Hello,

We teach robots by example: an operator does a task by hand and the robot learns from the recording. For this we need a handheld two-finger parallel gripper with cameras, worked by the operator's own hand. We expect to take 200 a year.

It should record images with depth, plus a wide view that keeps both fingertips in sight at every jaw opening, at 30 frames a second. It should also record the push on each fingertip, the tool's own motion, and the jaw opening to within 1 mm while gripping, all on one time base. Everything runs through one locking USB-C cable (two M2 screws, 15 mm apart) to a USB 2.0 host that supplies 5 V at up to 1.5 A. Please stay within 4.5 W.

The jaws must take objects up to 100 mm wide, shut completely, pinch with 15 N and carry 1.2 kg. They must open by themselves when let go, even with the tool pointing straight down, and merely carrying the tool must not move them. The hand control must not pinch skin and must survive a 200 N press. The same hand must be able to start and stop a recording.

People hold this for hours, so no more than 750 g without the cable. With the jaws open it must fit a case pocket 240 mm high, 190 mm wide and 210 mm long. It works in dry, heated laboratories, up to 2,000 grasps a day. The finger pads will wear, and our users must be able to change them with one hand tool.

We can pay about €2,400 each, plus at most €5,000 for tooling in all. We chose you as a small precision machine shop. We understand that one fitter will assemble these at a bench, so please design for that.

Kind regards

---

**What one hand has to supply**

The hand is the only source of force, so I start there. To carry 1.2 kg (11.8 N) between two pads pressed with 15 N, I need a friction coefficient of 11.8 / 30 = 0.39. Soft silicone should give that on dry objects.

A trigger in front of the grip is the obvious control, but the fingers that would pull it also carry the tool and its load, so carrying would close the jaws. I put the control behind the grip, under the thumb, above a fixed palm rest. The fingers then hold the tool without working the jaws.

The thumb bears 37 mm from the trigger's pivot and moves about 30 mm. With 80 mm fingers nearly shut, the pinch needs 2 x 15 x 80 = 2,400 N mm at the finger shaft, and the return spring takes another 290. The linkage multiplies by 1.12 there, so the thumb gives 2,690 / (37 x 1.12) = 65 N, or about 74 N with 12 % lost to friction. At 25 mm from the pivot it would be 96 N before friction. A longer lever would need more travel than a thumb has.

**Fingers that stay parallel**

Simple pivoting fingers would tilt each pad by 47 degrees over the stroke. Plain slides keep the pads parallel, but a pinch 100 mm ahead of a 25 mm carriage loads its ends with 60 N each. At a friction of 0.15 that drags with 18 N, more than the pinch, so it jams. Ball rails would cure this, but with 50 mm of travel a side they stay 150 mm wide under the head.

I choose two parallelogram fingers that swing under a base plate. A link of 70 mm opening to 48 degrees gives only 99 mm between the pads. I take 80 mm, which gives 114 mm. The price is that the tips move forward 26 mm as they shut; the recorded jaw angle lets the software correct for it.

Each finger has a main link and a guide link 12 mm from it, which carries about 15 x 38 / 11.4 = 50 N with the full pinch at the middle of the pad. The main links are 7075 aluminium, milled as channels with a separate floor, so guide and sensor lead can be laid in before closing. The knuckle and guide pivots are 3 mm steel pins in dry polymer bushes. The guide's root has a single bush, 3 x 3 mm, so 50 N presses it with 50 / 9 = 5.6 MPa; its wear at 2,000 grasps a day has to be tested. I estimate 0.2 degrees of play each way at a tip, so I toe the tips in by 0.4 degrees and the noses meet first.

Two steel gear sectors, module 1 with 36 teeth on the full circle, make the fingers mirror each other. A 200 N press puts 200 x 37 x 1.12 = 8.3 N m on the right shaft, half of it through the mesh: 230 N on a tooth 6 mm wide, or about 100 MPa at its root. C45 takes that.

The root shafts are 42CrMo4, with hexagons for sector and crank. The smaller hexagon, 5.95 mm across flats, sees about 210 MPa in torsion. Each shaft runs in a 7 x 17 x 5 bearing in the base and a 5 x 13 x 4 in a bridge above it. Gear and finger overhang the lower one, hence its size.

A rod with two spherical bearings joins trigger and right crank, because their axes lie at right angles. At 200 N it pulls 7,400 / 11.2 = 660 N, so the crank is a fork that holds its pin at both ends.

A torsion spring on the left shaft opens the jaws with 0.13 N m. Pointing down, the fingers try to swing shut with about 0.08 N m, so before friction the spring wins. It also keeps the teeth on one flank.

**Three views through one cable**

Raw video is out: 1,600 x 1,300 pixels at 8 bits and 30 Hz is 499 Mbit/s for one camera, and USB 2.0 carries 480. I buy cameras that encode on board at 25 Mbit/s each. Three draw 3.6 W, which leaves 0.9 W for the rest.

Two cameras 84 mm apart give depth, and a 160 degree fisheye sits below them. The middles of the pads lie 28 to 34 degrees below its axis, and the chin that covers the finger roots falls at 44 degrees, out of the way. All three cameras and the inertial sensor sit on one dowelled aluminium bar. If they hung on the covers, opening the head would cost the calibration. One timer triggers the cameras and stamps the inertial samples.

A 14-bit angle sensor reads a magnet on the right shaft. One step is 0.022 degrees, or 0.06 mm of jaw gap. In each pad, two magnets in the silicone move over three-axis Hall chips. Full pinch on about 600 mm² is 0.025 MPa, and I estimate that the cushion sinks 0.15 mm.

**What €5,000 of tooling allows**

Injection moulds for the grip and its back would use up the tooling money, so grip, palm rest, thumb key, button plunger and rear cover are sintered PA12. That also lets me shape the palm freely. Base, head shell, front cover and tips are milled from 6061, the shop's own trade. Moulding tools go only to the silicone pads, whose laser-cut backings are moulded in.

**On the bench**

The base plate is the datum. Bearings, posts and pins are pressed into it, the fingers, still without their tips, come up from below with their teeth meshed, and the shafts follow. Then come the grip with its trigger, the cranks, rod and spring, and the bridge. The spring hooks behind two pins and stays wound with the bridge off, so one fitter can manage.

The head is built separately and lowered onto two dowels. Tip leads run inside the links and cross near the root axes, where they mainly bend. Four side screws free the rear cover for access to the boards. A pad comes off with one M2 screw and peels from its tape.

**Against the brief**

- Opening: met, 114 mm at the noses against 100. Full closure: met on nominal sizes, by 0.7 mm of overlap at the noses. Only 0.06 mm of error at the stop sleeves undoes it, so they must be picked to fit.
- Pinch of 15 N: possible, but nearly shut it takes about 74 N of thumb. A 60 N press gives only about 14 N there, or 12 N after friction. This is the design's main compromise and stays open: the linkage must gain leverage near shut, or the buyer must be asked what thumb force users can keep up.
- Payload of 1.2 kg: to be tested on real objects; oily ones may slip.
- Surviving 200 N: to be tested. I estimate the left lower bearing at about its 710 N static rating, with no reserve, so a larger one must be drawn in first.
- Opening when released: to be tested. Pointing down, the spring has only about 0.05 N m left for friction and the stiffness of the leads. Carrying without moving the jaws: the hand's hold can't work them, but with that small margin a quick swing of the tool might, so this is to be tested too. If either fails, the spring needs more preload.
- No pinched skin: not met yet. The key is a quadrant about its own pivot, so the gap below it stays at 0.6 mm. On release, though, its upper end swings back to about 3 mm from the base plate's rear edge, where it can catch the thumb. Before the design is released, the key and the back of the grip above it must be reshaped together so that this gap, too, stays too narrow for skin over the whole stroke, and then tested. The model doesn't have this change yet: it still shows the key and grip that leave the pinching gap.
- One-handed recording: met by a button on the grip's front. It has no guard, so a press counts only with the jaws open.
- Images and view: met by cameras rated at 30 Hz and open pads about 42 degrees off the axis of a lens that sees 80. Tool motion and common timing: to be tested.
- Jaw opening to 1 mm: to be tested. The shaft has 1.3 degrees of free turn in its sector, worth 3.7 mm if it changed flanks; the spring holds it on one while the trigger is pressed.
- Fingertip push: to be tested. Two points a pad give no contact map, and steel objects shift the reading.
- Cable: met, two M2 threads 15 mm apart and 75 of 480 Mbit/s. Power: 4.5 W by budget, without reserve, to be itemised and measured.
- Mass: met on paper. I budgeted 600 g; the pieces add up to about 680 g of 750, to be weighed.
- Case pocket: met, 212 x 169 x 184 mm in 240 x 190 x 210.
- 2,000 grasps a day: to be tested, bushes and open gear teeth first. Dry, heated rooms suit blackened steel; static discharge is to be tested.
- Pad change: met, with one hex key. The same screw holds the tip housing, which sits only on its dowel meanwhile.
- Price: not costed. Sintered nylon, bought cameras and a single set of moulding tools serve it. Pieces and fitting at 200 a year must still be priced against €2,400, and the pad tools against €5,000.

design.py (build123d, millimetres) builds the pieces and their assembly, and ends with product, the parts list, where each made piece names the folder of its shop programs. Its other words: bodies: what moves as one, the first standing still; joins: how the copies of a body hold; joints: a tree, each at 0 in the pose drawn; holds_by: the pair that keeps a setting, or hand, or load; stops: copies that meet at the end of a range; loops: pins that close a linkage; couples: gears, screws, belts and cables; followers: pushed along until they touch; springs: their two ends; cables: drawn only; order: each copy with the way it comes from, and how far; show: about six seconds of the product at work; stands: false if it is held, hung or bolted down; yearly: how many are made in a year; spec: the ratings, loads, sizes and flows of such a product; tools: tool points with their payload. Part 1 of 3:

FILE: design.py
"""Handheld data acquisition gripper: two geared parallelogram fingers under a camera head, closed by a thumb trigger."""
import functools
import math
from typing import NamedTuple

from build123d import *

# Heights are measured from the top of the base plate; the face of the head lies at y = 0.


def polar(r, degrees, centre=(0, 0)):
    return (centre[0] + r * math.cos(math.radians(degrees)), centre[1] + r * math.sin(math.radians(degrees)))


def both(*points):
    """Each point and its twin across x = 0."""
    return [(side * x, *rest) for x, *rest in points for side in (1, -1)]


class Holes(NamedTuple):
    """Like holes: the middles of their mouths, the way they go in, and how they are finished."""
    name: str
    mouths: list
    along: tuple
    d: float
    depth: float
    kind: str = "drill"  # drill, flat (flat floor), ream, tap or bore
    blind: bool = False
    sink: float = 0  # 90 degree countersink or lead-in, across


UP, DOWN, BACK, FORWARD, RIGHT, LEFT = (0, 0, 1), (0, 0, -1), (0, 1, 0), (0, -1, 0), (1, 0, 0), (-1, 0, 0)
PITCH = {2: 0.4, 2.5: 0.45, 3: 0.5}
DRILL_POINT = 140
REAMING_STOCK, PRESS, BEARING_PRESS, PRINT_PLAY = 0.2, 0.02, 0.01, 0.3
DOWEL, SLIP = 2.5, 0.02  # dowels of head, camera bar, sectors and tips, and their play where a piece lifts off

# Head
HALF_WIDTH, HEAD_HEIGHT, HEAD_DEPTH, TOP_DEPTH = 56, 106.5, 52, 24.5
REAR_KINK, REAR_CHAMFER, TOP_RADIUS = 64, 5, 2.5
WALL, SEAM, RIM_RADIUS = 1.6, 0.1, 0.8
INNER = HALF_WIDTH - WALL
WALL_LAND, LAND_RADIUS = 0.4, 1.6  # the side walls end in a land at the cover's seam, not in a feather edge
CHIN_FRONT, CHIN_HALF, CHIN_RADIUS, CHIN_LOW, CHIN_EDGE = -22, 33, 7, 14, 0.8
CREASE, CREASE_RADIUS, CHEEK_Y, FACET_LOW, FACET_HIGH = 35.5, 3.3, 16.5, 35, 54
PANEL_LOW, PANEL_HIGH, PANEL_THICK, PANEL_RADIUS = 70.4, 102.4, 2, 5
LENS_SPACING, LENS_CONE, LENS_CONE_DEPTH, LENS_APERTURE = 84, 17, 1.4, 10.6
LENS_Z = (PANEL_LOW + PANEL_HIGH) / 2
FISHEYE_Z, FISHEYE_RECESS, FISHEYE_OPENING = 45.8, 21, 18.2
FACE_THICK, FISHEYE_DEPTH = 2, 1.5
FRONT_SCREWS, REAR_SCREWS = [(8, 55.6), (22, 14)], [(48.5, 47), (48.5, 14)]  # y, z in the side walls
USB_MOUTH, USB_Y, USB_Z, USB_LOCKS = HALF_WIDTH - 0.4, 37, 28.5, 15  # USB Type-C locking connector, two M2 threads
USB_SHELL = (8.94, 3.26, 7.3)  # USB Type-C receptacle, mouth 8.34 x 2.56
USB_ROOM, USB_ROOM_RADIUS = 11, 2.1  # between the lugs; clears the stakes of the receptacle and their lands
WEB_LOW, WEB_BACK, ROOM_RADIUS, LEDGE_RADIUS, LEDGE_THICK = 74.3, 4, 6.5, 3.2, 4.5
CHIN_STEPS = [13.3, 20, 23, 26, 29.5, 33]  # ceilings of the pocket in the chin
CHIN_SCREW = (0, -17.7)
FOOT_SCREWS, FOOT_DOWELS = both((50.5, 30), (50.5, 39.5)), both((49, 34.75))
BAR_Y, BAR_THICK, BAR_SPOTFACE, CAMERA_SIZE, CAMERA_SCREW = 4.75, 4, 0.5, 22, 8.5
BAR_SCREWS, BAR_DOWELS = [*both((27, 88.5)), (0, 78)], both((27, 80))  # x, z
CAMERAS = [*both((LENS_SPACING / 2, LENS_Z)), (0, FISHEYE_Z)]
LENS_D, GASKET_D, GASKET_THICK = 14, 21, 4  # the foam is drawn free; panel and cover squeeze it by 31 per cent
LENS_SHOULDER, FOCUS = 3.8, 0.8  # a barrel's shoulder before the camera's flange, and how far it screws in or out

# Base plate and finger roots
BASE_THICK, BASE_REAR = 5, HEAD_DEPTH - REAR_CHAMFER
MODULE, TEETH, GEAR_WIDTH, BACKLASH = 1, 36, 6, 0.06
ROOT = (MODULE * TEETH / 2, -2)
LINK_LENGTH, OPEN_ANGLE = 80, 48  # the angle is taken from straight ahead
LINK_TOP, LINK_HEIGHT, TOP_PLATE, FLOOR_PLATE, LUG = -5.7, 23.3, 4, 3.3, 6
LINK_BOTTOM, LINK_MIDDLE = LINK_TOP - LINK_HEIGHT, LINK_TOP - LINK_HEIGHT / 2
GEAR_BOTTOM, TAIL_RADIUS = LINK_TOP - GEAR_WIDTH, 16
KNUCKLE_BORE, KNUCKLE_BORE_DEPTH = 7.6, 4.5
KNUCKLE_PLAY = 0.25  # end play of a carrier and its two bushes between the lugs
CRADLE_TOP, CRADLE_END = -17.3, 49  # the floor's inner wall swings under the end of the guide post
GUIDE_OFFSET, GUIDE_ANGLE, POST_D = 12, 200, 4.5  # guide pivots from the main pivots of the right finger
PIN, BUSH = 3, (4.5, 3, 7.5, 0.75)  # bush: outside, length, flange, flange thickness
BUSH_PLAY, JOURNAL_PLAY = 0.02, 0.01  # a bush is sized so far over its pin once pressed in; journals are g6
EAR, JAW, GUIDE_TOP, GUIDE_BOTTOM = 5, 2, -10.1, -14.25
FORK_PLAY = 0.4  # end play of a carrier's ear between the two bushes of its guide's fork
STOP_RADIUS, STOP_ANGLE, BUMPER_D = 13, 95, 7
TAIL_RADIUS_SCREWS, TAIL_SCREW_ANGLES, TAIL_DOWEL_ANGLE = 11.5, (-8, 42), 17  # from the link's line
FLOOR_SCREWS, PILLAR_D, PILLAR_SEAT = [(29.5, 3.5), (60, -0.6)], 4.8, 0.8  # the pillars pilot in the floor
LOWER_BEARING, UPPER_BEARING = (7, 17, 5), (5, 13, 4)
LOWER_SEAT, BRIDGE_LOW, BRIDGE_HIGH = -4, 13, 18
SHIM = 0.3  # picked from 0.1 to 0.6 at assembly, so that the bearings run free
GEAR_HEX, CRANK_HEX, SHAFT_PILOT, TONGUE_BOTTOM = 7.5, 6, 9, -14.7
HEX_PLAY = 0.05  # off the shaft's flats; the return spring keeps each hexagon on one flank
CRANK_RADIUS, CRANK_HUB, ROD_HEIGHT, SPRING_ARM_TOP = 13, {1: 11, -1: 13}, 7.8, 3.3
SHAFT_ANGLE = {1: 220, -1: 55}  # of the sectors' hexagons, right and left, with the jaws open
BRIDGE_SCREWS, BRIDGE_DOWELS, BRIDGE_LEG, BRIDGE_END = both((31, -4), (31, 9)), both((31, 2.5)), 27.8, 35
ENCODER_SCREWS, ENCODER_SPACER = [(8, 7.5), (22, 7.5)], 5
BASE_FLOOR, LEAD_HOLE, LEAD_COLLAR = 1.5, (0, 16), 10
GROMMET_HOLE, GROMMET_WALL, GROMMET_FLANGE, LEAD_Z = 5.6, WALL, (7.4, 1.2), -21.3  # the hole passes a lead's plug
SPRING_WIRE, SPRING_RADIUS, SPRING_PITCH, SPRING_PRELOAD = 1.5, 8, 1.55, 46  # with the coil leaning on its arbor, 0.13 N m open, 0.29 N m shut: 46 per cent of the wire's strength
SPRING_TURNS, SPRING_LOW, SPRING_LEG, SPRING_FIXED_LEG = 5, 4.1, 11, 12.5  # the fixed leg points straight ahead

# Tips, measured from the right knuckle
TIP_INNER, TIP_OUTER, TIP_REAR, TIP_SHOULDER, TIP_END, TIP_NOSE, TIP_EDGE = -19, -1, -10, -38.5, -52.5, 3.8, 1
TOE_IN = 0.4  # more than the pivots' play, so that the noses meet first
TONGUE_THICK, TONGUE_HEIGHT, TONGUE_END, POCKET_END = 5, 19.5, -28, -49.6
PAD_THICK, PAD_HEIGHT, PAD_REAR, PAD_SHOULDER, PAD_END, PAD_SCREW = 1, 21, -19.8, -29.5, -51.2, -23.7
PAD_SEAT, BACKING, SENSOR_Y, TIP_DOWEL, TIP_FLOOR = 3, 1, -37.7, -15, 1.4
TAXELS = [(-35, 3.8), (-44.6, -3.8)]  # y, z; staggered, so that no magnet faces one of the other pad
LEAD_CLAMP, LEAD_CLAMP_AT = (1.4, 5, 4), (-11.4, -23.5, -5.8)  # bore, across, length; it fills the lead's way

# Grip, button and trigger
GRIP_Y, GRIP_D, GRIP_BOTTOM, GRIP_WALL, GRIP_FOOT = 18.5, 25, -105.5, 2, 3.2
# z, width, rear, radius at the rear: the front is round; the back shrouds the thumb key and swells into the palm
GRIP_ROWS = [(-BASE_THICK, GRIP_D, 40, 4), (-18, GRIP_D, 42.5, 4), (-32, GRIP_D, 45.5, 4), (-46, GRIP_D, 48.5, 5), (-59, GRIP_D, 50, 9), (-72, GRIP_D, 47.5, 11.5),
             (-84, 24.6, 41.5, 11.8), (-95, 23.6, 34.5, 11.4), (GRIP_BOTTOM, 22, 29.8, 10.7)]
BUTTON_Z, BUTTON_D, BUTTON_BOSS, BUTTON_FACE, BUTTON_THICK, BUTTON_BOSS_FACE = -61.4, 13, 16, 1.6, 4.4, 5.5
BUTTON_SCREW, BUTTON_LIGHT = -2, 3.2
BUTTON_STEM, BUTTON_FLAT, BUTTON_PILOT, BUTTON_GUIDE, BUTTON_PLAY = 10, 4.4, 1, 8, 0.15
BUTTON_FLANGE, BUTTON_BOARD_Y, BUTTON_BOARD_SCREW = 1.4, 24, 10
BUTTON_SPRING = (0.8, 12, 12.5)  # wire, outside, free length: the button starts at 4.7 N and switches at about 9
BUTTON_SPRING_MARGIN = 0.6  # the board is free of copper so far to each side of the spring's end coil
SWITCH_CASE, SWITCH_HEIGHT, SWITCH_TRAVEL = (4.7, 3.5, 1.65), 2.5, 0.7
SWITCH_GAP, BUTTON_TRAVEL, BUTTON_BUMPER = 0.2, 1.6, (3, 2)  # a rubber bumper presses the key and takes the overtravel until the cap lands on the grip
LIGHT_PIPE = (1.5, 18)
GRIP_HEAD, GRIP_SPLIT, GRIP_BACK_SPAN, GRIP_BACK_SCREWS = 9.5, 26, (-97, -45), (-80, -90)
GRIP_SCREWS = both((12, 22.5), (19.5, 39))
PIVOT, PIVOT_PIN, PIVOT_BUSH = (36, -3), 4, (5.5, 4, 9.5, 0.75)  # y, z of the trigger's axis
LUG_WINDOW, LUG_TOP, LUG_PLAY = (14.2, 28, 43.5), 2.5, 0.15  # half width, front and rear of the base's window, which the grip's lugs fill
TRIGGER_WIDTH, TRIGGER_HUB, TRIGGER_LENGTH, TRIGGER_BACK = 12, 10, 40, 2.5
TRIGGER_ARM, TRIGGER_LEAN, TRIGGER_OPEN, TRIGGER_SPARE = 13, 18, 60, 4.5
KEY_WIDTH, KEY_RADII, KEY_FACE, KEY_SKIRT, KEY_GAP, KEY_SCREWS = 15, (14, 45), 4.5, 44, 0.6, (-19, -31)
KEY_OVERTRAVEL = 4  # degrees of room beyond the shut jaws, for the linkage's play and stretch
# The thumb bears on the key 37 from the pivot and presses toward the index finger, above the button
BALL_JOINT = (10, 3.5, 6.5, 5)  # ring outside and width, ball and its width
LIFT = -GRIP_BOTTOM

# Boards: outline, thickness, screw holes, and sockets as (ways, x, y, angle, on top)
MAIN_Y, MAIN_Z, MAIN_SCREWS = 28, 58, both((49.5, 50), (49.5, 63.6))
THERMAL_Z, THERMAL_WIDTH = 56.8, 7
USB_BOARD_X, USB_BOARD_Y, USB_SCREWS = 44, USB_Y + USB_SHELL[1] / 2, [(44, USB_Z - 8), (44, USB_Z + 8)]
INERTIAL_Z, INERTIAL_SCREWS = 89.5, both((11, 89.5))
BOARDS = {
    "Main board": dict(box=(-53.5, -14, 53.5, 14), thick=1.6, hole=3.2, holes=[(-x, z - MAIN_Z) for x, z in MAIN_SCREWS], sockets={
        "J1": (7, -20, -10.5, 0, True), "J2": (6, -24, 10.5, 180, True), "J3": (6, 24, 10.5, 180, True), "J4": (6, 9, 10.5, 180, True),
        "J5": (5, -9, 10.5, 180, True), "J6": (4, 1, -10.5, 0, True), "J7": (4, -10, -10.5, 0, True), "J8": (4, 25, -10.5, 0, True),
        "J9": (4, 12, -10.5, 0, True)}),
    "USB board": dict(box=(-10.2, -12, 12, 12), thick=1.6, hole=2.7, holes=[(USB_BOARD_X - x, z - USB_Z) for x, z in USB_SCREWS], sockets={"J2": (7, 8.5, -0.5, 90, True)}),
    "Inertial board": dict(box=(-14.5, -7.5, 14.5, 7.5), thick=1, hole=2.2, holes=[(-x, z - INERTIAL_Z) for x, z in INERTIAL_SCREWS], sockets={"J1": (5, 0, -3, 270, True)}),
    "Encoder board": dict(box=(-13.5, -4.6, 7.5, 12.8), thick=1, hole=2.2, holes=[(x - ROOT[0], y - ROOT[1]) for x, y in ENCODER_SCREWS], sockets={"J1": (4, -10, 1.8, 270, True)}),
    "Button board": dict(box=(-7, -13.2, 7, 13.2), thick=1.6, hole=2.2, holes=[(0, BUTTON_BOARD_SCREW), (0, -BUTTON_BOARD_SCREW)], sockets={"J1": (4, 0, -1.5, 180, False)}),
    "Tactile board": dict(box=(-11.7, -9.5, 9.5, 9.5), thick=1, hole=0, holes=[], sockets={"J1": (4, -1.8, 0, 90, False)}),
}
SOCKET_NAMES = {4: "Sensor socket", 5: "Inertial socket", 6: "Data socket", 7: "Supply socket"}
BOARD_CORNER, PLUG_REACH, PLUG_AXIS = 2.2, 4.5, 1.5

# Worked out
BAR_BACK = BAR_Y + BAR_THICK
LINK_ANGLE = OPEN_ANGLE - 90
KNUCKLE = polar(LINK_LENGTH, LINK_ANGLE, ROOT)
GUIDE_ROOT, GUIDE_TIP = (polar(GUIDE_OFFSET, GUIDE_ANGLE, centre) for centre in (ROOT, KNUCKLE))
EAR_AT = polar(GUIDE_OFFSET, GUIDE_ANGLE + TOE_IN)
STOP_PIN = polar(STOP_RADIUS, STOP_ANGLE, ROOT)
STROKE = OPEN_ANGLE - math.degrees(math.asin((PAD_THICK - TIP_INNER - ROOT[0]) / LINK_LENGTH))
EYE_HALF = LINK_HEIGHT / 2 - LUG - BUSH[3] - KNUCKLE_PLAY / 2
JAW_HALF = (EAR + FORK_PLAY) / 2 + BUSH[1] - BUSH[3]
TAIL_SCREWS = [polar(TAIL_RADIUS_SCREWS, a) for a in TAIL_SCREW_ANGLES]
TAIL_DOWEL = polar(TAIL_RADIUS_SCREWS, TAIL_DOWEL_ANGLE)
SHAFT_TURN, CRANK_TURN = (math.degrees(HEX_PLAY / flats / math.tan(math.radians(30))) for flats in (GEAR_HEX, CRANK_HEX))  # until a hexagon bears on its flanks
CRANK_ANGLE = SHAFT_ANGLE[1] - SHAFT_TURN - CRANK_TURN  # the rod is as long as it must be with both hexagons on their driving flanks
CRANK_BALL = Vector(*polar(CRANK_RADIUS, CRANK_ANGLE, ROOT), ROD_HEIGHT)
TRIGGER_BALL = Vector(0, *polar(TRIGGER_ARM, 90 + TRIGGER_LEAN, PIVOT))
ROD, ROD_EYE = TRIGGER_BALL - CRANK_BALL, BALL_JOINT[0] / 2 + 1.5
SPRING_MOVING_ANGLE = SHAFT_ANGLE[-1] - math.degrees(math.acos((SPRING_RADIUS + (SPRING_WIRE + PIN) / 2) / CRANK_RADIUS))
SPRING_WRAP = SPRING_TURNS * 360 + SPRING_MOVING_ANGLE
SPRING_HIGH = SPRING_LOW + SPRING_PITCH * SPRING_WRAP / 360
SPRING_ANCHOR = (SPRING_RADIUS + (SPRING_WIRE + PIN) / 2 - ROOT[0], ROOT[1] - SPRING_FIXED_LEG + 2)
SPRING_COIL = Edge.make_helix(SPRING_PITCH, SPRING_HIGH - SPRING_LOW, SPRING_RADIUS, (0, 0, SPRING_LOW), lefthand=True).rotate(Axis.Z, SPRING_MOVING_ANGLE)
SPRING_TIPS = [SPRING_COIL @ 0 + (*polar(SPRING_LEG, SPRING_MOVING_ANGLE + 90), 0), SPRING_COIL @ 1 + (0, -SPRING_FIXED_LEG, 0)]
BUTTON_STOP = BUTTON_FACE + BUTTON_THICK + BUTTON_TRAVEL
BUTTON_SEAT = BUTTON_STOP + BUTTON_GUIDE
BUTTON_SPRING_FITTED = BUTTON_BOARD_Y - BUTTON_SEAT - BUTTON_FLANGE
PLUNGER_END = BUTTON_BOARD_Y - BUTTON_FACE - SWITCH_HEIGHT - SWITCH_GAP - BUTTON_BUMPER[1]
TRIGGER_ROOM = TRIGGER_WIDTH / 2 + PIVOT_BUSH[3] + 0.1
LEAD_ANGLE = math.degrees(math.atan2(ROOT[1] - GRIP_Y, ROOT[0]))
LEAD_INLET = (*polar(GRIP_D / 2 - GRIP_WALL - 0.5, LEAD_ANGLE, (0, GRIP_Y)), LEAD_Z)
LEAD_WAY = (*polar(1, LEAD_ANGLE), 0)


def trigger_angle(root_angle):
    """How far the trigger is squeezed when the fingers have turned so far."""
    ball = Vector(*polar(CRANK_RADIUS, CRANK_ANGLE - root_angle, ROOT), CRANK_BALL.Z)
    dy, dz = ball.Y - PIVOT[0], ball.Z - PIVOT[1]
    reach = math.hypot(dy, dz)
    corner = math.acos((reach ** 2 + TRIGGER_ARM ** 2 - ROD.length ** 2 + ball.X ** 2) / (2 * reach * TRIGGER_ARM))
    return 90 + TRIGGER_LEAN - math.degrees(math.atan2(dz, dy) - corner)


SQUEEZE = trigger_angle(STROKE)


# Sketch and hole helpers

def front(y):
    """A plane across the head: sketch x and z, extrude toward the rear with a negative amount."""
    return Plane.XZ.offset(-y)


def level(z):
    return Plane.XY.offset(z)


def eased(face, *corners):
    """The face with its corners nearest to each (x, y, radius) rounded."""
    for x, y, radius in corners:
        face = face.fillet_2d(radius, [face.vertices().sort_by_distance((x, y, 0))[0]])
    return face


def outline(*corners):
    """A polygon through (x, y), or (x, y, radius) where the corner is rounded."""
    face = Face(Wire.make_polygon([c[:2] for c in corners]))
    return eased(face if face.normal_at().Z > 0 else -face, *(c for c in corners if len(c) > 2))


def symmetric(*right):
    return outline(*right, *((-x, *rest) for x, *rest in reversed(right)))


def window(x0, y0, x1, y1, radius):
    return outline((x0, y0, radius), (x1, y0, radius), (x1, y1, radius), (x0, y1, radius))


def turned(*profile):
    """The half section of a round piece, (radius, z), ready to revolve about z."""
    return Plane.XZ * outline(*profile)


def core_of(holes):
    """Diameter and depth of the drilled hole that a tap or reamer follows."""
    if holes.kind == "tap":
        return holes.d - PITCH[holes.d], holes.depth + 2 * PITCH[holes.d]
    if holes.kind == "ream":
        return round(holes.d - REAMING_STOCK, 1), holes.depth + 0.7
    return holes.d, holes.depth


def drill(*groups):
    """Cuts groups of holes out of the part that is being built."""
    for holes in groups:
        r, lead = holes.d / 2, max(holes.sink - holes.d, 0) / 2
        section = [(0, 0), (r + lead, 0), *([(r, lead)] if lead else []), (r, holes.depth), (0, holes.depth)]
        if holes.blind:
            core, depth = core_of(holes)
            pilot = [(core / 2, holes.depth), (core / 2, depth)] if core < holes.d else []
            section[-1:] = [*pilot, (0, depth + core / 2 / math.tan(math.radians(DRILL_POINT / 2)))]
        cutter = Solid.revolve(turned(*section), 360, Axis.Z)
        add([Plane(mouth, z_dir=holes.along) * cutter for mouth in holes.mouths], mode=Mode.SUBTRACT)


def at_z(points, z):
    return [(x, y, z) for x, y in points]


def at_y(points, y):
    return [(x, y, z) for x, z in points]


def at_x(points, x):
    return [(x, y, z) for y, z in points]


def mirrored(groups, axis):
    """The holes of a piece's mirror image."""
    flip = lambda v: tuple(-c if k == axis else c for k, c in enumerate(v))
    return [h._replace(mouths=[flip(m) for m in h.mouths], along=flip(h.along)) for h in groups]


# Head

def side_profile():
    return outline((0, 0), (BASE_REAR, 0), (HEAD_DEPTH, REAR_CHAMFER, 3), (HEAD_DEPTH, REAR_KINK, 5), (TOP_DEPTH, HEAD_HEIGHT), (0, HEAD_HEIGHT))


def cheek_x(y, inset=0.0):
    """Half the chin's width at y, on its skin or so far under it."""
    slope = (HALF_WIDTH - CHIN_HALF) / (CHEEK_Y - CHIN_FRONT)
    return CHIN_HALF + slope * (y - CHIN_FRONT) - inset * math.hypot(1, slope)


@functools.cache
def head_skin():
    """Head and chin as one solid; the shell and the front cover are cut from it."""
    slope = (CREASE - CHIN_LOW) / -CHIN_FRONT
    with BuildPart() as chin:
        extrude(symmetric((CHIN_HALF, CHIN_FRONT, CHIN_RADIUS), (HALF_WIDTH, CHEEK_Y), (HALF_WIDTH, BASE_REAR)), FACET_HIGH)
        extrude(Plane.YZ * outline((CHIN_FRONT - 1, CHIN_LOW - slope), (0, CREASE, CREASE_RADIUS), (0, FACET_HIGH + 1), (CHIN_FRONT - 1, FACET_HIGH + 1)),
                HALF_WIDTH, both=True, mode=Mode.SUBTRACT)
        ramp = max((f for f in chin.faces() if f.normal_at().Z > 0.5 and f.normal_at().Y < -0.5), key=lambda f: f.area)
        fillet(ramp.edges().sort_by(Axis.Z)[:-1], CHIN_EDGE)
    with BuildPart() as head:
        extrude(Plane.YZ * side_profile(), HALF_WIDTH, both=True)
        fillet(head.edges().filter_by(Axis.Y).group_by(Axis.Z)[-1], TOP_RADIUS)
        fillet(head.faces().sort_by(Axis.Y)[0].edges().sort_by(Axis.Z)[1:], RIM_RADIUS)
        for side in (1, -1):
            a, b, c = Vector(side * HALF_WIDTH, 0, FACET_HIGH), Vector(side * cheek_x(0), 0, FACET_LOW), Vector(side * HALF_WIDTH, CHEEK_Y, FACET_LOW)
            split(bisect_by=Plane(a, z_dir=(b - a).cross(c - a) * side), keep=Keep.BOTTOM)
        add(chin.part)
    return head.part


def head_room(inset=0.0):
    return symmetric((INNER - inset, -1), (INNER - inset, HEAD_HEIGHT - WALL - inset, ROOM_RADIUS - inset))


def wall_relief():
    """In y and z: where cheek and facet would leave less of a side wall than its land."""
    share = (WALL - WALL_LAND) / (HALF_WIDTH - cheek_x(0))
    y, z = CHEEK_Y * (1 - share), FACET_HIGH - (FACET_HIGH - FACET_LOW) * share
    return outline((0, 0), (y, 0), (y, FACET_LOW, LAND_RADIUS), (0, z))


def ledge(reach, low, high, side=1):
    """A ledge that stands in from a side wall, with the cutter's radius at its root."""
    r, wall = LEDGE_RADIUS, INNER + 1
    foot = [(INNER, low - r - 0.1), (INNER, low, r), (reach, low, 2)] if low else [(INNER, 0), (reach, 0)]
    corners = [(wall, foot[0][1]), *foot, (reach, high, 2), (INNER, high, r), (INNER, high + r + 0.1), (wall, high + r + 0.1)]
    return outline(*((side * x, *rest) for x, *rest in corners))


SHELL_HOLES = [
    Holes("camera bar screws", at_y(BAR_SCREWS, PANEL_THICK), BACK, 2.5, BAR_Y - PANEL_THICK, "tap"),
    Holes("main board screws", at_y(MAIN_SCREWS, MAIN_Y), FORWARD, 3, LEDGE_THICK, "tap"),
    Holes("USB board screws", at_y(USB_SCREWS, USB_BOARD_Y), FORWARD, 2.5, LEDGE_THICK, "tap"),
    Holes("foot screws", at_z(FOOT_SCREWS, 0), UP, 2.5, 6, "tap"),
    Holes("foot dowels", at_z(FOOT_DOWELS, 0), UP, DOWEL + SLIP, 6, "ream", sink=DOWEL + 0.6),
    Holes("camera bar dowels", at_y(BAR_DOWELS, BAR_Y), FORWARD, DOWEL + SLIP, BAR_Y - PANEL_THICK, "ream", sink=DOWEL + 0.6),
    Holes("cover screws", at_x(FRONT_SCREWS + REAR_SCREWS, HALF_WIDTH), LEFT, 2.2, WALL, sink=3.9),
    Holes("cover screws", at_x(FRONT_SCREWS + REAR_SCREWS, -HALF_WIDTH), RIGHT, 2.2, WALL, sink=3.9),
    Holes("USB locking threads", at_x([(USB_Y, USB_Z + s * USB_LOCKS / 2) for s in (1, -1)], HALF_WIDTH), LEFT, 2, 4.5, "tap", blind=True, sink=2.7),
]


def make_head_shell():
    with BuildPart() as shell:
        add(head_skin())
        extrude(front(WEB_BACK) * head_room(), -HEAD_DEPTH, mode=Mode.SUBTRACT)
        extrude(front(WEB_BACK) * symmetric((INNER, -1), (INNER, WEB_LOW, LEDGE_RADIUS)), 30, mode=Mode.SUBTRACT)
        extrude(front(PANEL_THICK) * symmetric((INNER, FACET_HIGH), (INNER, PANEL_HIGH, PANEL_RADIUS)), 5, mode=Mode.SUBTRACT)
        extrude(Plane.YZ * wall_relief(), HALF_WIDTH, both=True, mode=Mode.SUBTRACT)
        with BuildSketch(front(PANEL_THICK)):  # openings for the lenses, and a window that saves weight
            with Locations(*CAMERAS[:2]):
                Circle(GASKET_D / 2 + 0.5)
            add(window(-20, 84, 20, 98, 4))
        extrude(amount=PANEL_THICK - WEB_BACK, mode=Mode.SUBTRACT)
        with BuildSketch(front(WEB_BACK)):  # three pads for the camera bar
            for screw, dowel in zip(BAR_SCREWS, BAR_DOWELS):
                SlotArc(Edge.make_line(screw, dowel), 7)
            with Locations(BAR_SCREWS[-1]):
                Circle(3.5)
        extrude(amount=WEB_BACK - BAR_Y)
        for side in (1, -1):  # feet and ledges for the boards
            extrude(front(26) * ledge(46.5, 0, 6, side), -17.5)
            extrude(front(MAIN_Y) * ledge(45, 46.8, 66.6, side), LEDGE_THICK)
        with BuildSketch(front(USB_BOARD_Y)):  # two lugs beside the socket carry the USB board and the locking threads
            add(ledge(40.5, USB_Z - 11.5, USB_Z + 11.5))
            add(window(30, USB_Z - USB_ROOM / 2, INNER, USB_Z + USB_ROOM / 2, USB_ROOM_RADIUS), mode=Mode.SUBTRACT)
        extrude(amount=LEDGE_THICK)
        with BuildSketch(front(MAIN_Y)):  # seat of the thermal pad
            with Locations((-46.5, THERMAL_Z)):
                SlotOverall(15, THERMAL_WIDTH)
        extrude(amount=0.8, mode=Mode.SUBTRACT)
        with BuildSketch(Plane.YZ.offset(INNER - LEDGE_RADIUS)):
            with Locations((USB_Y, USB_Z)):
                SlotOverall(USB_SHELL[0] + 0.3, USB_SHELL[1] + 0.3, rotation=90)
        extrude(amount=WALL + LEDGE_RADIUS, mode=Mode.SUBTRACT)
        drill(*SHELL_HOLES)
    return shell.part


FRONT_COVER_HOLES = [
    Holes("side screws", at_x(FRONT_SCREWS, INNER - SEAM), LEFT, 2, INNER - SEAM - 49, "tap"),
    Holes("side screws", at_x(FRONT_SCREWS, SEAM - INNER), RIGHT, 2, INNER - SEAM - 49, "tap"),
    Holes("fisheye", [(0, 0, FISHEYE_Z)], BACK, FISHEYE_OPENING, FISHEYE_DEPTH, "flat", sink=FISHEYE_RECESS),
    Holes("fisheye lens", [(0, FISHEYE_DEPTH, FISHEYE_Z)], BACK, LENS_D + 1, FACE_THICK - FISHEYE_DEPTH, "flat"),  # the lip round it presses the gasket
    Holes("chin screw", at_z([CHIN_SCREW], 0), UP, 2.5, 6, "tap", blind=True),
]


def chin_pocket(ceiling):
    """The room in the chin up to that height: it stays a wall's thickness under the ramp.."""
    slope = (CREASE - CHIN_LOW) / -CHIN_FRONT
    y = max(CHIN_FRONT + WALL, CHIN_FRONT + (ceiling + 2.2 - CHIN_LOW) / slope)
    side = [(cheek_x(y, WALL), y, 4.2), (49, 8, 4.2), (49, 30)]
    boss = [(2.6, CHIN_SCREW[1] + 3.4, 2.5), (5.5, y, 4.2)] if ceiling == CHIN_STEPS[0] else []
    return symmetric(*boss, *side)


def make_front_cover():
    half, top = INNER - SEAM, PANEL_LOW - SEAM
    with BuildPart() as cover:
        add(head_skin())
        with BuildSketch(Plane.XZ):  # the top edge runs up into the corners of the lens panel
            add(symmetric((half, 0), (half, top + 3)))
            add(window(-INNER - SEAM, top, INNER + SEAM, PANEL_HIGH, PANEL_RADIUS + SEAM), mode=Mode.SUBTRACT)
        extrude(amount=30, both=True, mode=Mode.INTERSECT)
        tab_y, tab_z = FRONT_SCREWS[1]
        extrude(Plane.YZ * outline((CHEEK_Y - 1, -1), (CHEEK_Y - 1, tab_z - 4), (tab_y + 3.3, tab_z - 4), (tab_y + 3.3, tab_z + 4), (CHEEK_Y - 1, tab_z + 4),
                                   (CHEEK_Y - 1, FACET_LOW + 3), (FRONT_SCREWS[0][0] + 3.3, FACET_LOW + 3), (FRONT_SCREWS[0][0] + 3.3, PANEL_HIGH), (40, PANEL_HIGH), (40, -1)),
                HALF_WIDTH, both=True, mode=Mode.SUBTRACT)
        extrude(front(FACE_THICK) * symmetric((44.5, 25), (44.5, 38, 4.2), (49, 49, 4.2), (49, 59.5, 2), (HALF_WIDTH, 59.5), (HALF_WIDTH, PANEL_HIGH)), -30, mode=Mode.SUBTRACT)
        for ceiling in CHIN_STEPS:
            extrude(chin_pocket(ceiling), ceiling, mode=Mode.SUBTRACT)
        with Locations(front(0) * Pos(0, FISHEYE_Z)):  # the cone round the fisheye runs out into the crease
            add(make_turned([(FISHEYE_RECESS / 2, 0), (FISHEYE_RECESS / 2 + 0.5, 0.5), (FISHEYE_RECESS / 2 + 0.5, 2)]), mode=Mode.SUBTRACT)
        drill(*FRONT_COVER_HOLES)
    return cover.part


def make_rear_cover():
    play, thick = PRINT_PLAY, 1.8
    with BuildPart() as cover:
        extrude(Plane.YZ * side_profile(), INNER - play, both=True)
        extrude(Plane.YZ * outline((0, 0), (BASE_REAR - 2.8, 0), (HEAD_DEPTH - thick, REAR_CHAMFER + 0.8), (HEAD_DEPTH - thick, REAR_KINK - 0.6, 3),
                                   (TOP_DEPTH - 2.4, HEAD_HEIGHT), (0, HEAD_HEIGHT)), INNER, both=True, mode=Mode.SUBTRACT)
        extrude(front(0) * head_room(play), -HEAD_DEPTH, mode=Mode.INTERSECT)
        for y, z in REAR_SCREWS:
            with Locations(*both((INNER - play - 3, y - 0.5, z))):
                Box(6, 6.5, 8)
        with Locations(*both((18, HEAD_DEPTH - thick - 1, 35))):
            Box(1.6, 3, 56)
        for side in (1, -1):
            drill(Holes("inserts", at_x(REAR_SCREWS, side * (INNER - play)), (-side, 0, 0), 3, 6))
    return cover.part


def make_lens_panel():
    """Lies flat, its face at z = 0."""
    height, floor = PANEL_HIGH - PANEL_LOW - SEAM, LENS_CONE / 2 - LENS_CONE_DEPTH * math.tan(math.radians(60))
    with BuildPart() as panel:
        with BuildSketch():
            RectangleRounded(2 * (INNER - SEAM), height, PANEL_RADIUS)
        extrude(amount=-PANEL_THICK)
        with Locations(*both((LENS_SPACING / 2, 0, 0))):
            Cylinder(LENS_APERTURE / 2, 2 * PANEL_THICK, mode=Mode.SUBTRACT)
            Cone(floor, LENS_CONE / 2, LENS_CONE_DEPTH, align=(Align.CENTER, Align.CENTER, Align.MAX), mode=Mode.SUBTRACT)
    return panel.part


CAMERA_SCREWS = [(x + s * CAMERA_SCREW, z + s * CAMERA_SCREW) for x, z in CAMERAS for s in (1, -1)]
BAR_HOLES = [
    Holes("camera pilots", at_y(CAMERAS, BAR_BACK), FORWARD, LENS_D, BAR_THICK, "bore", sink=LENS_D + 0.6),
    Holes("room to focus", at_y(CAMERAS, BAR_Y), BACK, LENS_D + 1, BAR_THICK - LENS_SHOULDER + FOCUS, "flat"),
    Holes("dowels", at_y(BAR_DOWELS, BAR_BACK), FORWARD, DOWEL - PRESS, BAR_THICK, "ream", sink=DOWEL + 0.5),
    Holes("camera screws", at_y(CAMERA_SCREWS, BAR_Y), BACK, 2.2, BAR_THICK, sink=4.5),
    Holes("bar screws", at_y(BAR_SCREWS, BAR_Y), BACK, 2.7, BAR_THICK),
    Holes("bar screw heads", at_y(BAR_SCREWS, BAR_BACK), FORWARD, 5, BAR_SPOTFACE, "flat"),
    Holes("inertial board screws", at_y(INERTIAL_SCREWS, BAR_Y), BACK, 2, BAR_THICK, "tap"),
]


def make_camera_bar():
    arm, end = 12, INNER - 0.6
    with BuildPart() as bar:
        with BuildSketch(front(BAR_Y)):
            add(symmetric((arm, FISHEYE_Z - arm, 3), (arm, LENS_Z - arm, 4), (end, LENS_Z - arm, 3), (end, LENS_Z + arm, 3)))
            add(window(-8, 58, 8, 73, 3.2), mode=Mode.SUBTRACT)
            add(window(-7.5, 83, 7.5, 95, 3.2), mode=Mode.SUBTRACT)
            for x, z in both((19, LENS_Z)):
                add(window(x - 3.7, z - 9, x + 3.7, z + 9, 3.2), mode=Mode.SUBTRACT)
        extrude(amount=-BAR_THICK)
        drill(*BAR_HOLES)
    return bar.part


def make_ring(bore, outside, length):
    """Washers, spacers, sleeves and gaskets: from z = 0 up."""
    with BuildPart() as ring:
        with BuildSketch():
            Circle(outside / 2)
            Circle(bore / 2, mode=Mode.SUBTRACT)
        extrude(amount=length)
    return ring.part


def make_lens_gasket():
    return make_ring(LENS_D, GASKET_D, GASKET_THICK)


def make_thermal_pad():
    with BuildPart() as pad:
        extrude(window(-3.5, -3.2, 3.5, 3.2, 2), 1)
    return pad.part


def make_board(name):
    board = BOARDS[name]
    with BuildPart() as plate:
        extrude(window(*board["box"], BOARD_CORNER), board["thick"])
        if board["holes"]:
            drill(Holes("screws", at_z(board["holes"], 0), UP, board["hole"], board["thick"]))
    return plate.part


# Base and drive

BASE_HOLES = [
    Holes("bearing seats", at_z(both(ROOT), 0), DOWN, LOWER_BEARING[1] - BEARING_PRESS, -LOWER_SEAT, "bore", sink=LOWER_BEARING[1] + 0.6),
    Holes("shaft holes", at_z(both(ROOT), LOWER_SEAT), DOWN, LOWER_BEARING[1] - 2.5, BASE_THICK + LOWER_SEAT, "flat"),
    Holes("guide posts", at_z(both(GUIDE_ROOT), 0), DOWN, POST_D, BASE_THICK, "ream", sink=POST_D + 0.6),
    Holes("pins and dowels", at_z([*both(STOP_PIN), *BRIDGE_DOWELS, SPRING_ANCHOR], 0), DOWN, 3 - PRESS, BASE_THICK, "ream", sink=3.6),
    Holes("head dowels", at_z(FOOT_DOWELS, 0), DOWN, DOWEL - PRESS, BASE_THICK, "ream", sink=DOWEL + 0.5),
    Holes("bridge screws", at_z(BRIDGE_SCREWS, 0), DOWN, 3, BASE_THICK, "tap"),
    Holes("grip screws", at_z(GRIP_SCREWS, 0), DOWN, 3.4, BASE_THICK, sink=6.8),
    Holes("leads", [(*LEAD_HOLE, 0)], DOWN, LEAD_COLLAR, BASE_THICK),
    Holes("head screws", at_z([*FOOT_SCREWS, CHIN_SCREW], -BASE_THICK), UP, 2.9, BASE_THICK, sink=5.7),
]


def make_base_plate():
    with BuildPart() as base:
        extrude(symmetric((CHIN_HALF, CHIN_FRONT, CHIN_RADIUS), (HALF_WIDTH, CHEEK_Y, 3), (HALF_WIDTH, BASE_REAR, 1.5)), -BASE_THICK)
        with BuildSketch():  # for the grip's lugs and the trigger
            half, near, far = LUG_WINDOW
            add(window(-half, near, half, far, 3.2))
            add(window(-TRIGGER_ROOM, near - 2, TRIGGER_ROOM, BASE_REAR + 5, 3.2))
        extrude(amount=-BASE_THICK, mode=Mode.SUBTRACT)
        with BuildSketch():  # pockets that save weight
            add(outline((17.5, 14.5, 3.2), (36, 14.5, 2), (36, 2, 3.2), (44.5, 2, 3.2), (52.5, 15.5, 3.2), (52.5, 25.5, 3.2), (45.5, 25.5, 2), (45.5, 44.5, 3.2), (24.5, 44.5, 3.2),
                        (24.5, 34, 2), (17.5, 34, 3.2)))
            add(window(11, -19, 31, -12.3, 3.2))
            mirror(about=Plane.YZ)
        extrude(amount=BASE_FLOOR - BASE_THICK, mode=Mode.SUBTRACT)
        drill(*BASE_HOLES)
    return base.part


BRIDGE_HOLES = [
    Holes("bearing seats", at_z(both(ROOT), BRIDGE_LOW), UP, UPPER_BEARING[1] - BEARING_PRESS, UPPER_BEARING[2], "bore", sink=UPPER_BEARING[1] + 0.6),
    Holes("shaft holes", at_z(both(ROOT), BRIDGE_LOW + UPPER_BEARING[2]), UP, 11.2, BRIDGE_HIGH - BRIDGE_LOW - UPPER_BEARING[2], "flat"),
    Holes("dowels", at_z(BRIDGE_DOWELS, 0), UP, 3 + SLIP, 5, "ream", blind=True, sink=3.6),
    Holes("screws", at_z(BRIDGE_SCREWS, 0), UP, 3.4, BRIDGE_HIGH),
    Holes("screw heads", at_z(BRIDGE_SCREWS, BRIDGE_HIGH), DOWN, 6, 2.5, "flat"),
    Holes("encoder screws", at_z(ENCODER_SCREWS, BRIDGE_HIGH), DOWN, 2, BRIDGE_HIGH - BRIDGE_LOW, "tap"),
]


def make_bridge():
    near, far = ROOT[1] - 8.5, 13
    with BuildPart() as bridge:
        extrude(window(-BRIDGE_END, near, BRIDGE_END, far, 3), BRIDGE_HIGH)
        with Locations((0, 0, BRIDGE_LOW / 2)):
            Box(2 * BRIDGE_LEG, 40, BRIDGE_LOW, mode=Mode.SUBTRACT)
        extrude(window(-9.5, near + 3, 9.5, 3.5, 3.2), BRIDGE_HIGH, mode=Mode.SUBTRACT)
        extrude(window(-24, 6.5, 3.5, far + 5, 3.2), BRIDGE_HIGH, mode=Mode.SUBTRACT)
        drill(*BRIDGE_HOLES)
    return bridge.part


def on_sector(side, radius, degrees):
    """A place given on the right finger, jaws open, in the frame of that side's sector and shaft."""
    return polar(radius, (degrees if side > 0 else 180 - degrees) - SHAFT_ANGLE[side])


def sector_holes(side):
    screws = [on_sector(side, TAIL_RADIUS_SCREWS, LINK_ANGLE + a) for a in TAIL_SCREW_ANGLES]
    return [
        Holes("screw heads", at_z(screws, LINK_TOP), DOWN, 4.8, 2.7, "flat"),
        Holes("screws", at_z(screws, LINK_TOP), DOWN, 2.7, GEAR_WIDTH),
        Holes("dowel", at_z([on_sector(side, TAIL_RADIUS_SCREWS, LINK_ANGLE + TAIL_DOWEL_ANGLE)], LINK_TOP), DOWN, DOWEL, GEAR_WIDTH, "ream"),
        Holes("lightening", at_z([on_sector(side, 10.3, 42)], LINK_TOP), DOWN, 6.5, GEAR_WIDTH),
        Holes("broach pilot", [(0, 0, LINK_TOP)], DOWN, GEAR_HEX, GEAR_WIDTH),
    ]


def sector_blank(side):
    """The sector before its teeth and hexagon are cut. The left one has a gap where the right one has a tooth."""
    at = functools.partial(on_sector, side)
    first, last = (165, 255) if side > 0 else (160, 260)
    tip, clear = MODULE * (TEETH / 2 + 1), math.degrees(math.asin(BUMPER_D / 2 / STOP_RADIUS))
    opened, closed, hub = STOP_ANGLE - clear, STOP_ANGLE + STROKE + clear, STOP_RADIUS - BUMPER_D / 2 - 1
    with BuildSketch() as plan:
        with BuildLine():
            ThreePointArc(at(tip, first), at(tip, 210), at(tip, last))
            Line(at(tip, last), at(TAIL_RADIUS, last))
            ThreePointArc(at(TAIL_RADIUS, last), at(TAIL_RADIUS, 0), at(TAIL_RADIUS, opened))
            Line(at(TAIL_RADIUS, opened), at(hub, opened))  # the notch's flanks meet the stop
            ThreePointArc(at(hub, opened), at(hub, 120), at(hub, closed))
            Polyline(at(hub, closed), at(TAIL_RADIUS, closed), at(tip, first))
        make_face()
    face = eased(plan.face(), (*at(hub, opened), 2.2), (*at(hub, closed), 2.2), (*at(TAIL_RADIUS, last), 1.6))
    with BuildPart() as blank:
        extrude(level(LINK_TOP) * face, GEAR_WIDTH, dir=DOWN)
        with BuildSketch(level(LINK_TOP)):  # the guide post passes through
            SlotArc(Edge.make_three_point_arc(*(at(GUIDE_OFFSET, GUIDE_ANGLE + k * STROKE / 2) for k in range(3))), POST_D + 0.8)
        extrude(amount=-GEAR_WIDTH, mode=Mode.SUBTRACT)
        drill(*sector_holes(side))
    return blank.part


def tooth_gap():
    """One gap between involute teeth, about the x axis."""
    pitch, pressure = MODULE * TEETH / 2, math.radians(20)
    base, root, involute = pitch * math.cos(pressure), pitch - 1.25 * MODULE, lambda a: math.tan(a) - a
    half = lambda r: math.degrees((math.pi * MODULE / 2 + BACKLASH) / (2 * pitch) - involute(pressure) + involute(math.acos(base / r)))
    radii = [base + (pitch + 1.2 * MODULE - base) * k / 6 for k in range(7)]
    flanks = [[polar(r, s * half(r)) for r in radii] for s in (1, -1)]
    with BuildSketch() as gap:
        with BuildLine():
            Spline(*flanks[0])
            Spline(*flanks[1])
            Line(flanks[0][-1], flanks[1][-1])
            Polyline(flanks[0][0], polar(root, half(base) * 0.7), polar(root, -half(base) * 0.7), flanks[1][0])
        make_face()
    return gap.sketch


def make_sector(side):
    with BuildPart() as sector:
        add(sector_blank(side))
        with BuildSketch(level(LINK_TOP)):
            with PolarLocations(0, TEETH, start_angle=180 / TEETH):
                add(tooth_gap())
            RegularPolygon(GEAR_HEX / 2, 6, major_radius=False)
        extrude(amount=-GEAR_WIDTH, mode=Mode.SUBTRACT)
    return sector.part


SHAFT_END = BRIDGE_LOW + UPPER_BEARING[2] - 0.6
SHAFT_HEXES = [(GEAR_HEX - HEX_PLAY, GEAR_BOTTOM - 0.1, LINK_TOP - 0.2), (CRANK_HEX - HEX_PLAY, LOWER_SEAT + LOWER_BEARING[2] - 0.5, BRIDGE_LOW - 0.8)]
SHAFT_JOURNALS = [(LOWER_BEARING[0] - JOURNAL_PLAY, SHAFT_HEXES[0][2], SHAFT_HEXES[1][1] - 0.2), (UPPER_BEARING[0] - JOURNAL_PLAY, SHAFT_HEXES[1][2], SHAFT_END - 0.3)]  # g6: they slip into the bearings
SHAFT_THREAD = Holes("top screw", [(0, 0, SHAFT_END)], DOWN, 3, 7, "tap", blind=True)


def solid_of(profile):
    """The half section under an outer profile."""
    return turned((0, profile[0][1]), *profile, (0, profile[-1][1]))


def make_turned(profile):
    with BuildPart() as piece:
        revolve(solid_of(profile), Axis.Z)
    return piece.part


def shaft_profile(stock=0.0):
    """With so much left on the journals for grinding."""
    (_, gear_low, gear_high), (_, crank_low, crank_high) = SHAFT_HEXES
    lower, upper = ([(d / 2 + stock, low), (d / 2 + stock, high)] for d, low, high in SHAFT_JOURNALS)
    return [(5.5, TONGUE_BOTTOM - 1.3), (5.5, TONGUE_BOTTOM), (SHAFT_PILOT / 2 - 0.01, TONGUE_BOTTOM), (SHAFT_PILOT / 2 - 0.01, gear_low), (4.25, gear_low), (4.25, gear_high - 0.3), (3.95, gear_high),
            *lower, (3.4, crank_low), (3.4, crank_high - 0.3), (3.1, crank_high), *upper, (UPPER_BEARING[0] / 2 - 0.3, SHAFT_END)]


def make_root_shaft():
    with BuildPart() as shaft:
        add(make_turned(shaft_profile()))
        for flats, low, high in SHAFT_HEXES:
            with BuildSketch(level(low)):
                Circle(6)
                RegularPolygon(flats / 2, 6, major_radius=False, mode=Mode.SUBTRACT)
            extrude(amount=high - low, mode=Mode.SUBTRACT)
        drill(SHAFT_THREAD)
    return shaft.part


ROOT_SPACER = (LOWER_BEARING[0] + 0.1, 9, LOWER_SEAT - LINK_TOP)


def make_root_spacer():
    return make_ring(*ROOT_SPACER)


CRANK_LOW, CRANK_HIGH = LOWER_SEAT + LOWER_BEARING[2], BRIDGE_LOW - SHIM
ARM_LOW, HUB_TOP = CRANK_LOW + 0.3, CRANK_HIGH - 0.4
ARM_TOP = {1: HUB_TOP, -1: SPRING_ARM_TOP}
CRANK_FORK = CRANK_RADIUS - ROD_EYE - 1.2


def crank_holes(side):
    return [
        Holes("broach pilot", [(0, 0, CRANK_HIGH)], DOWN, CRANK_HEX, CRANK_HIGH - CRANK_LOW),
        Holes("crank pin", [(CRANK_RADIUS, 0, ARM_TOP[side])], DOWN, PIN - PRESS, ARM_TOP[side] - ARM_LOW, "ream", sink=PIN + 0.6),
    ]


def crank_blank(side):
    """The right crank is a fork that holds the rod's pin at both ends."""
    with BuildPart() as crank:
        with BuildSketch(level(ARM_LOW)):
            with Locations((CRANK_RADIUS / 2, 0)):
                SlotCenterToCenter(CRANK_RADIUS, 8)
            Circle(CRANK_HUB[side] / 2)
            fillet([v for v in vertices() if 1 < v.X < CRANK_HUB[side] / 2 - 0.5], 4)
        extrude(amount=ARM_TOP[side] - ARM_LOW)
        for d, low, high in ((8.8, CRANK_LOW, ARM_LOW), (CRANK_HUB[side], ARM_LOW, HUB_TOP), (8.2, HUB_TOP, CRANK_HIGH)):
            with BuildSketch(level(low)):
                Circle(d / 2)
            extrude(amount=high - low)
        if side > 0:
            half = BALL_JOINT[3] / 2 + 0.05
            extrude(Plane.XZ * window(CRANK_FORK, CRANK_BALL.Z - half, 2 * CRANK_RADIUS, CRANK_BALL.Z + half, 2.1), CRANK_HUB[side], both=True, mode=Mode.SUBTRACT)
        drill(*crank_holes(side))
    return crank.part


def make_crank(side):
    with BuildPart() as crank:
        add(crank_blank(side))
        with BuildSketch():
            RegularPolygon(CRANK_HEX / 2, 6, major_radius=False)
        extrude(amount=CRANK_HIGH, mode=Mode.SUBTRACT)
    return crank.part


MAGNET = (5, 2)
CAP_HEIGHT, CAP_FLATS, CAP_STUD = 4, 7, 5.5
CAP_PROFILE = [(1.15, -CAP_STUD), (1.5, 0.35 - CAP_STUD), (1.5, -1), (1.15, -1), (1.15, 0), (3.15, 0), (3.15, 1.2), (4, 1.2), (4, CAP_HEIGHT)]
CAP_POCKET = Holes("magnet", [(0, 0, CAP_HEIGHT)], DOWN, MAGNET[0] + 0.05, MAGNET[1], "flat")


def make_magnet_cap():
    with BuildPart() as cap:
        add(make_turned(CAP_PROFILE))
        Box(10, CAP_FLATS, 20, mode=Mode.INTERSECT)
        drill(CAP_POCKET)
    return cap.part


CLIP_Z = GUIDE_BOTTOM - BUSH[3] - 0.7

JOURNAL, CLIP_GROOVE = (PIN - JOURNAL_PLAY) / 2, (1.15, 0.65)  # radius; radius and width for DIN 6799 2.3


def clipped_end(z):
    """The end of a pin below z + the groove's width, with its lead-in and the clip's groove."""
    r, width = CLIP_GROOVE
    return [(1.2, z - 1.05), (JOURNAL, z - 0.75), (JOURNAL, z), (r, z), (r, z + width), (JOURNAL, z + width)]


POST_PROFILE = [*clipped_end(CLIP_Z), (JOURNAL, GEAR_BOTTOM - 0.25), (POST_D / 2 - 0.05, GEAR_BOTTOM - 0.25), (POST_D / 2 - 0.05, -BASE_THICK - 0.3),
                (POST_D / 2 + 0.015, -BASE_THICK), (POST_D / 2 + 0.015, 0), (POST_D / 2 + 0.6, 0), (POST_D / 2 + 0.6, 0.8)]
ROD_CLIP = -TRIGGER_WIDTH / 2 - 0.7
ROD_PIN_PROFILE = [*clipped_end(ROD_CLIP), (JOURNAL, TRIGGER_WIDTH / 2), (2.5, TRIGGER_WIDTH / 2), (2.5, TRIGGER_WIDTH / 2 + 1.2)]


def make_guide_post():
    return make_turned(POST_PROFILE)


def make_rod_pin():
    """It slips through the trigger's fork and takes a clip.."""
    return make_turned(ROD_PIN_PROFILE)


def make_return_spring():
    """One leg lies behind the crank's pin and one behind the base's anchor pin, so it stays wound with the bridge off.."""
    with BuildPart() as spring:
        with BuildSketch(Plane(SPRING_COIL @ 0, z_dir=SPRING_COIL % 0)):
            Circle(SPRING_WIRE / 2)
        sweep(path=SPRING_COIL, is_frenet=True)
        for end, tip in zip(spring.faces().filter_by(GeomType.PLANE).sort_by(Axis.Z), SPRING_TIPS):
            extrude(end, (tip - end.center()).length, dir=(tip - end.center()).normalized())
    return spring.part


ROD_HOLES = [
    Holes("crank end", [(0, 0, BALL_JOINT[1] / 2)], DOWN, BALL_JOINT[0] - 1.5 * PRESS, BALL_JOINT[1], "bore", sink=BALL_JOINT[0] + 0.6),
    Holes("trigger end", [(ROD.X - BALL_JOINT[1] / 2, ROD.Y, ROD.Z)], RIGHT, BALL_JOINT[0] - 1.5 * PRESS, BALL_JOINT[1], "bore", sink=BALL_JOINT[0] + 0.6),
]


def make_pull_rod():
    """Two eyes at right angles."""
    half, knee = BALL_JOINT[1] / 2, ROD.Y - 11
    with BuildPart() as rod:
        with BuildSketch():
            add(outline((2.2, 0), (ROD.X + half, knee + 1, 6), (ROD.X + half, ROD.Y + 8), (ROD.X - half, ROD.Y + 8), (ROD.X - half, knee, 6), (-2.2, 0)))
            Circle(ROD_EYE)
            fillet([v for v in vertices() if 1 < v.Y < ROD_EYE], 3.2)
        extrude(amount=ROD_EYE + ROD.Z + 1, both=True)
        with BuildSketch(Plane.YZ):
            add(window(-ROD_EYE - 2, -half, ROD.Y, half, 0.1))
            with Locations((ROD.Y, ROD.Z)):
                Circle(ROD_EYE)
            fillet([v for v in vertices() if knee < v.X < ROD.Y - 1], 3.2)
        extrude(amount=20, both=True, mode=Mode.INTERSECT)
        drill(*ROD_HOLES)
    return rod.part


TRIGGER_EYE = polar(TRIGGER_ARM, 90 + TRIGGER_LEAN - TRIGGER_OPEN)
TRIGGER_HOLES = [
    Holes("pivot bushes", [(TRIGGER_WIDTH / 2, 0, 0)], LEFT, PIVOT_BUSH[0], TRIGGER_WIDTH, "ream", sink=PIVOT_BUSH[0] + 0.6),
    Holes("rod pin", [(TRIGGER_WIDTH / 2, *TRIGGER_EYE)], LEFT, PIN, TRIGGER_WIDTH, "ream", sink=PIN + 0.6),
    Holes("key screws", [(0, TRIGGER_BACK, z) for z in KEY_SCREWS], FORWARD, 2, 5.2, "tap"),
]


def make_trigger():
    """The blade points straight down from the pivot.."""
    ey, ez = TRIGGER_EYE
    with BuildPart() as trigger:
        with BuildSketch(Plane.YZ):
            SlotArc(Edge.make_line((0, 0), TRIGGER_EYE), TRIGGER_HUB)
            add(outline((TRIGGER_BACK, 0), (-4, 0), (-0.5, -TRIGGER_LENGTH, 1.2), (TRIGGER_BACK, -TRIGGER_LENGTH, 1.2)))
            fillet([v for v in vertices() if -TRIGGER_HUB / 2 < v.Y < -1 and (v.X < 0 or abs(v.X - TRIGGER_BACK) < 0.01)], 3.2)
        extrude(amount=TRIGGER_WIDTH / 2, both=True)
        with BuildSketch(front(ey)):  # the fork takes the rod's eye
            with Locations((0, ez)):
                SlotOverall(2 * (ROD_EYE + 3.5), BALL_JOINT[3] + 0.1, rotation=90)
        extrude(amount=15, both=True, mode=Mode.SUBTRACT)
        drill(*TRIGGER_HOLES)
    return trigger.part


def ring_part(inner, outer, *bounds):
    """What lies between two radii and within that polygon."""
    with BuildSketch() as part:
        Circle(outer)
        Circle(inner, mode=Mode.SUBTRACT)
        add(outline(*bounds), mode=Mode.INTERSECT)
    return part.face()


def make_thumb_key():
    """A hollow quadrant about the trigger's pivot."""
    near, far = KEY_RADII
    plan = ring_part(near, far, (0, 0), polar(2 * far, 270 - KEY_SKIRT), (KEY_FACE, -2 * far), (KEY_FACE, 0))
    with BuildPart() as key:
        extrude(Plane.YZ * eased(plan, (KEY_FACE, -far, 4)), KEY_WIDTH / 2, both=True)
        rims = key.edges().group_by(Axis.X)[0] + key.edges().group_by(Axis.X)[-1]
        fillet([e for e in rims if e.center().Y > KEY_FACE - 0.1 or math.hypot(e.center().Y, e.center().Z) > far - 3], 2)
        room = ring_part(1, far - 1.5, (-far, 0), (-far, -far), (TRIGGER_BACK, -far), (TRIGGER_BACK, 0))
        extrude(Plane.YZ * eased(room, (TRIGGER_BACK, -far, 2.2)), TRIGGER_WIDTH / 2 + 0.15, both=True, mode=Mode.SUBTRACT)
        drill(Holes("screws", [(0, KEY_FACE, z) for z in KEY_SCREWS], FORWARD, 2.4, KEY_FACE - TRIGGER_BACK, sink=4.6))
    return key.part


# Fingers: links lie along +x from their root axis, the right one's outer side at +y

NOSE = [(87, 5.2, 6), (85, -3.8, 7), (72.5, -18.6, 2)]
OUTER_EDGE = [(6, 15.2), (45, 14.3), NOSE[0][:2]]
EYE_ROOM, WALL_END = 4.7, 36
PILLAR_END, KNUCKLE_SHOULDER = LINK_BOTTOM + FLOOR_PLATE - PILLAR_SEAT, LINK_BOTTOM + LUG - 2
LEAD_OUTLET = (OUTER_EDGE[0][0], 0, LEAD_Z)


def link_plan(*inner_edge):
    """The outer edge and the nose that top plate and floor share, closed by an inner edge."""
    edges = [Edge.make_three_point_arc(*OUTER_EDGE), *Wire.make_polygon([c[:2] for c in NOSE], close=False).edges(), *inner_edge]
    face = Face(Wire(edges))
    return eased(face if face.normal_at().Z > 0 else -face, *NOSE)


def channel(play=0.0):
    """All that lies inside the link's outer wall."""
    at = lambda r, a: polar(r - play, a, (LINK_LENGTH, 0))
    with BuildSketch() as room:
        with BuildLine():
            ThreePointArc((-10, 12.4 - play), (45, 12.7 - play), at(EYE_ROOM, 73))
            ThreePointArc(at(EYE_ROOM, 73), at(EYE_ROOM, 55), at(EYE_ROOM, WALL_END - 12 * play))
            Polyline(at(EYE_ROOM, WALL_END - 12 * play), at(14, WALL_END - 6 * play), (95, -30), (-10, -30), (-10, 12.4 - play))
        make_face()
    return eased(room.face(), (*at(EYE_ROOM, WALL_END), 1 + play))


def trimmed(face, *cuts):
    with BuildSketch() as rest:
        add(face)
        add(cuts, mode=Mode.SUBTRACT)
    return rest.faces().sort_by(SortBy.AREA)[-1]


LINK_HOLES = [
    Holes("knuckle head", [(LINK_LENGTH, 0, LINK_TOP)], DOWN, KNUCKLE_BORE, KNUCKLE_BORE_DEPTH, "flat"),
    Holes("knuckle", [(LINK_LENGTH, 0, LINK_TOP - LUG)], UP, PIN, LUG - KNUCKLE_BORE_DEPTH, "ream"),
    Holes("shaft pilot", [(0, 0, TONGUE_BOTTOM)], UP, SHAFT_PILOT, GEAR_BOTTOM - TONGUE_BOTTOM, "bore", sink=SHAFT_PILOT + 0.6),
    Holes("sector screws", at_z(TAIL_SCREWS, GEAR_BOTTOM), DOWN, 2.5, 5, "tap"),
    Holes("sector dowel", at_z([TAIL_DOWEL], GEAR_BOTTOM), DOWN, DOWEL - PRESS, 5, "ream", sink=DOWEL + 0.5),
    Holes("floor screws", at_z(FLOOR_SCREWS, PILLAR_END), UP, 2, 6.5, "tap", blind=True),
]
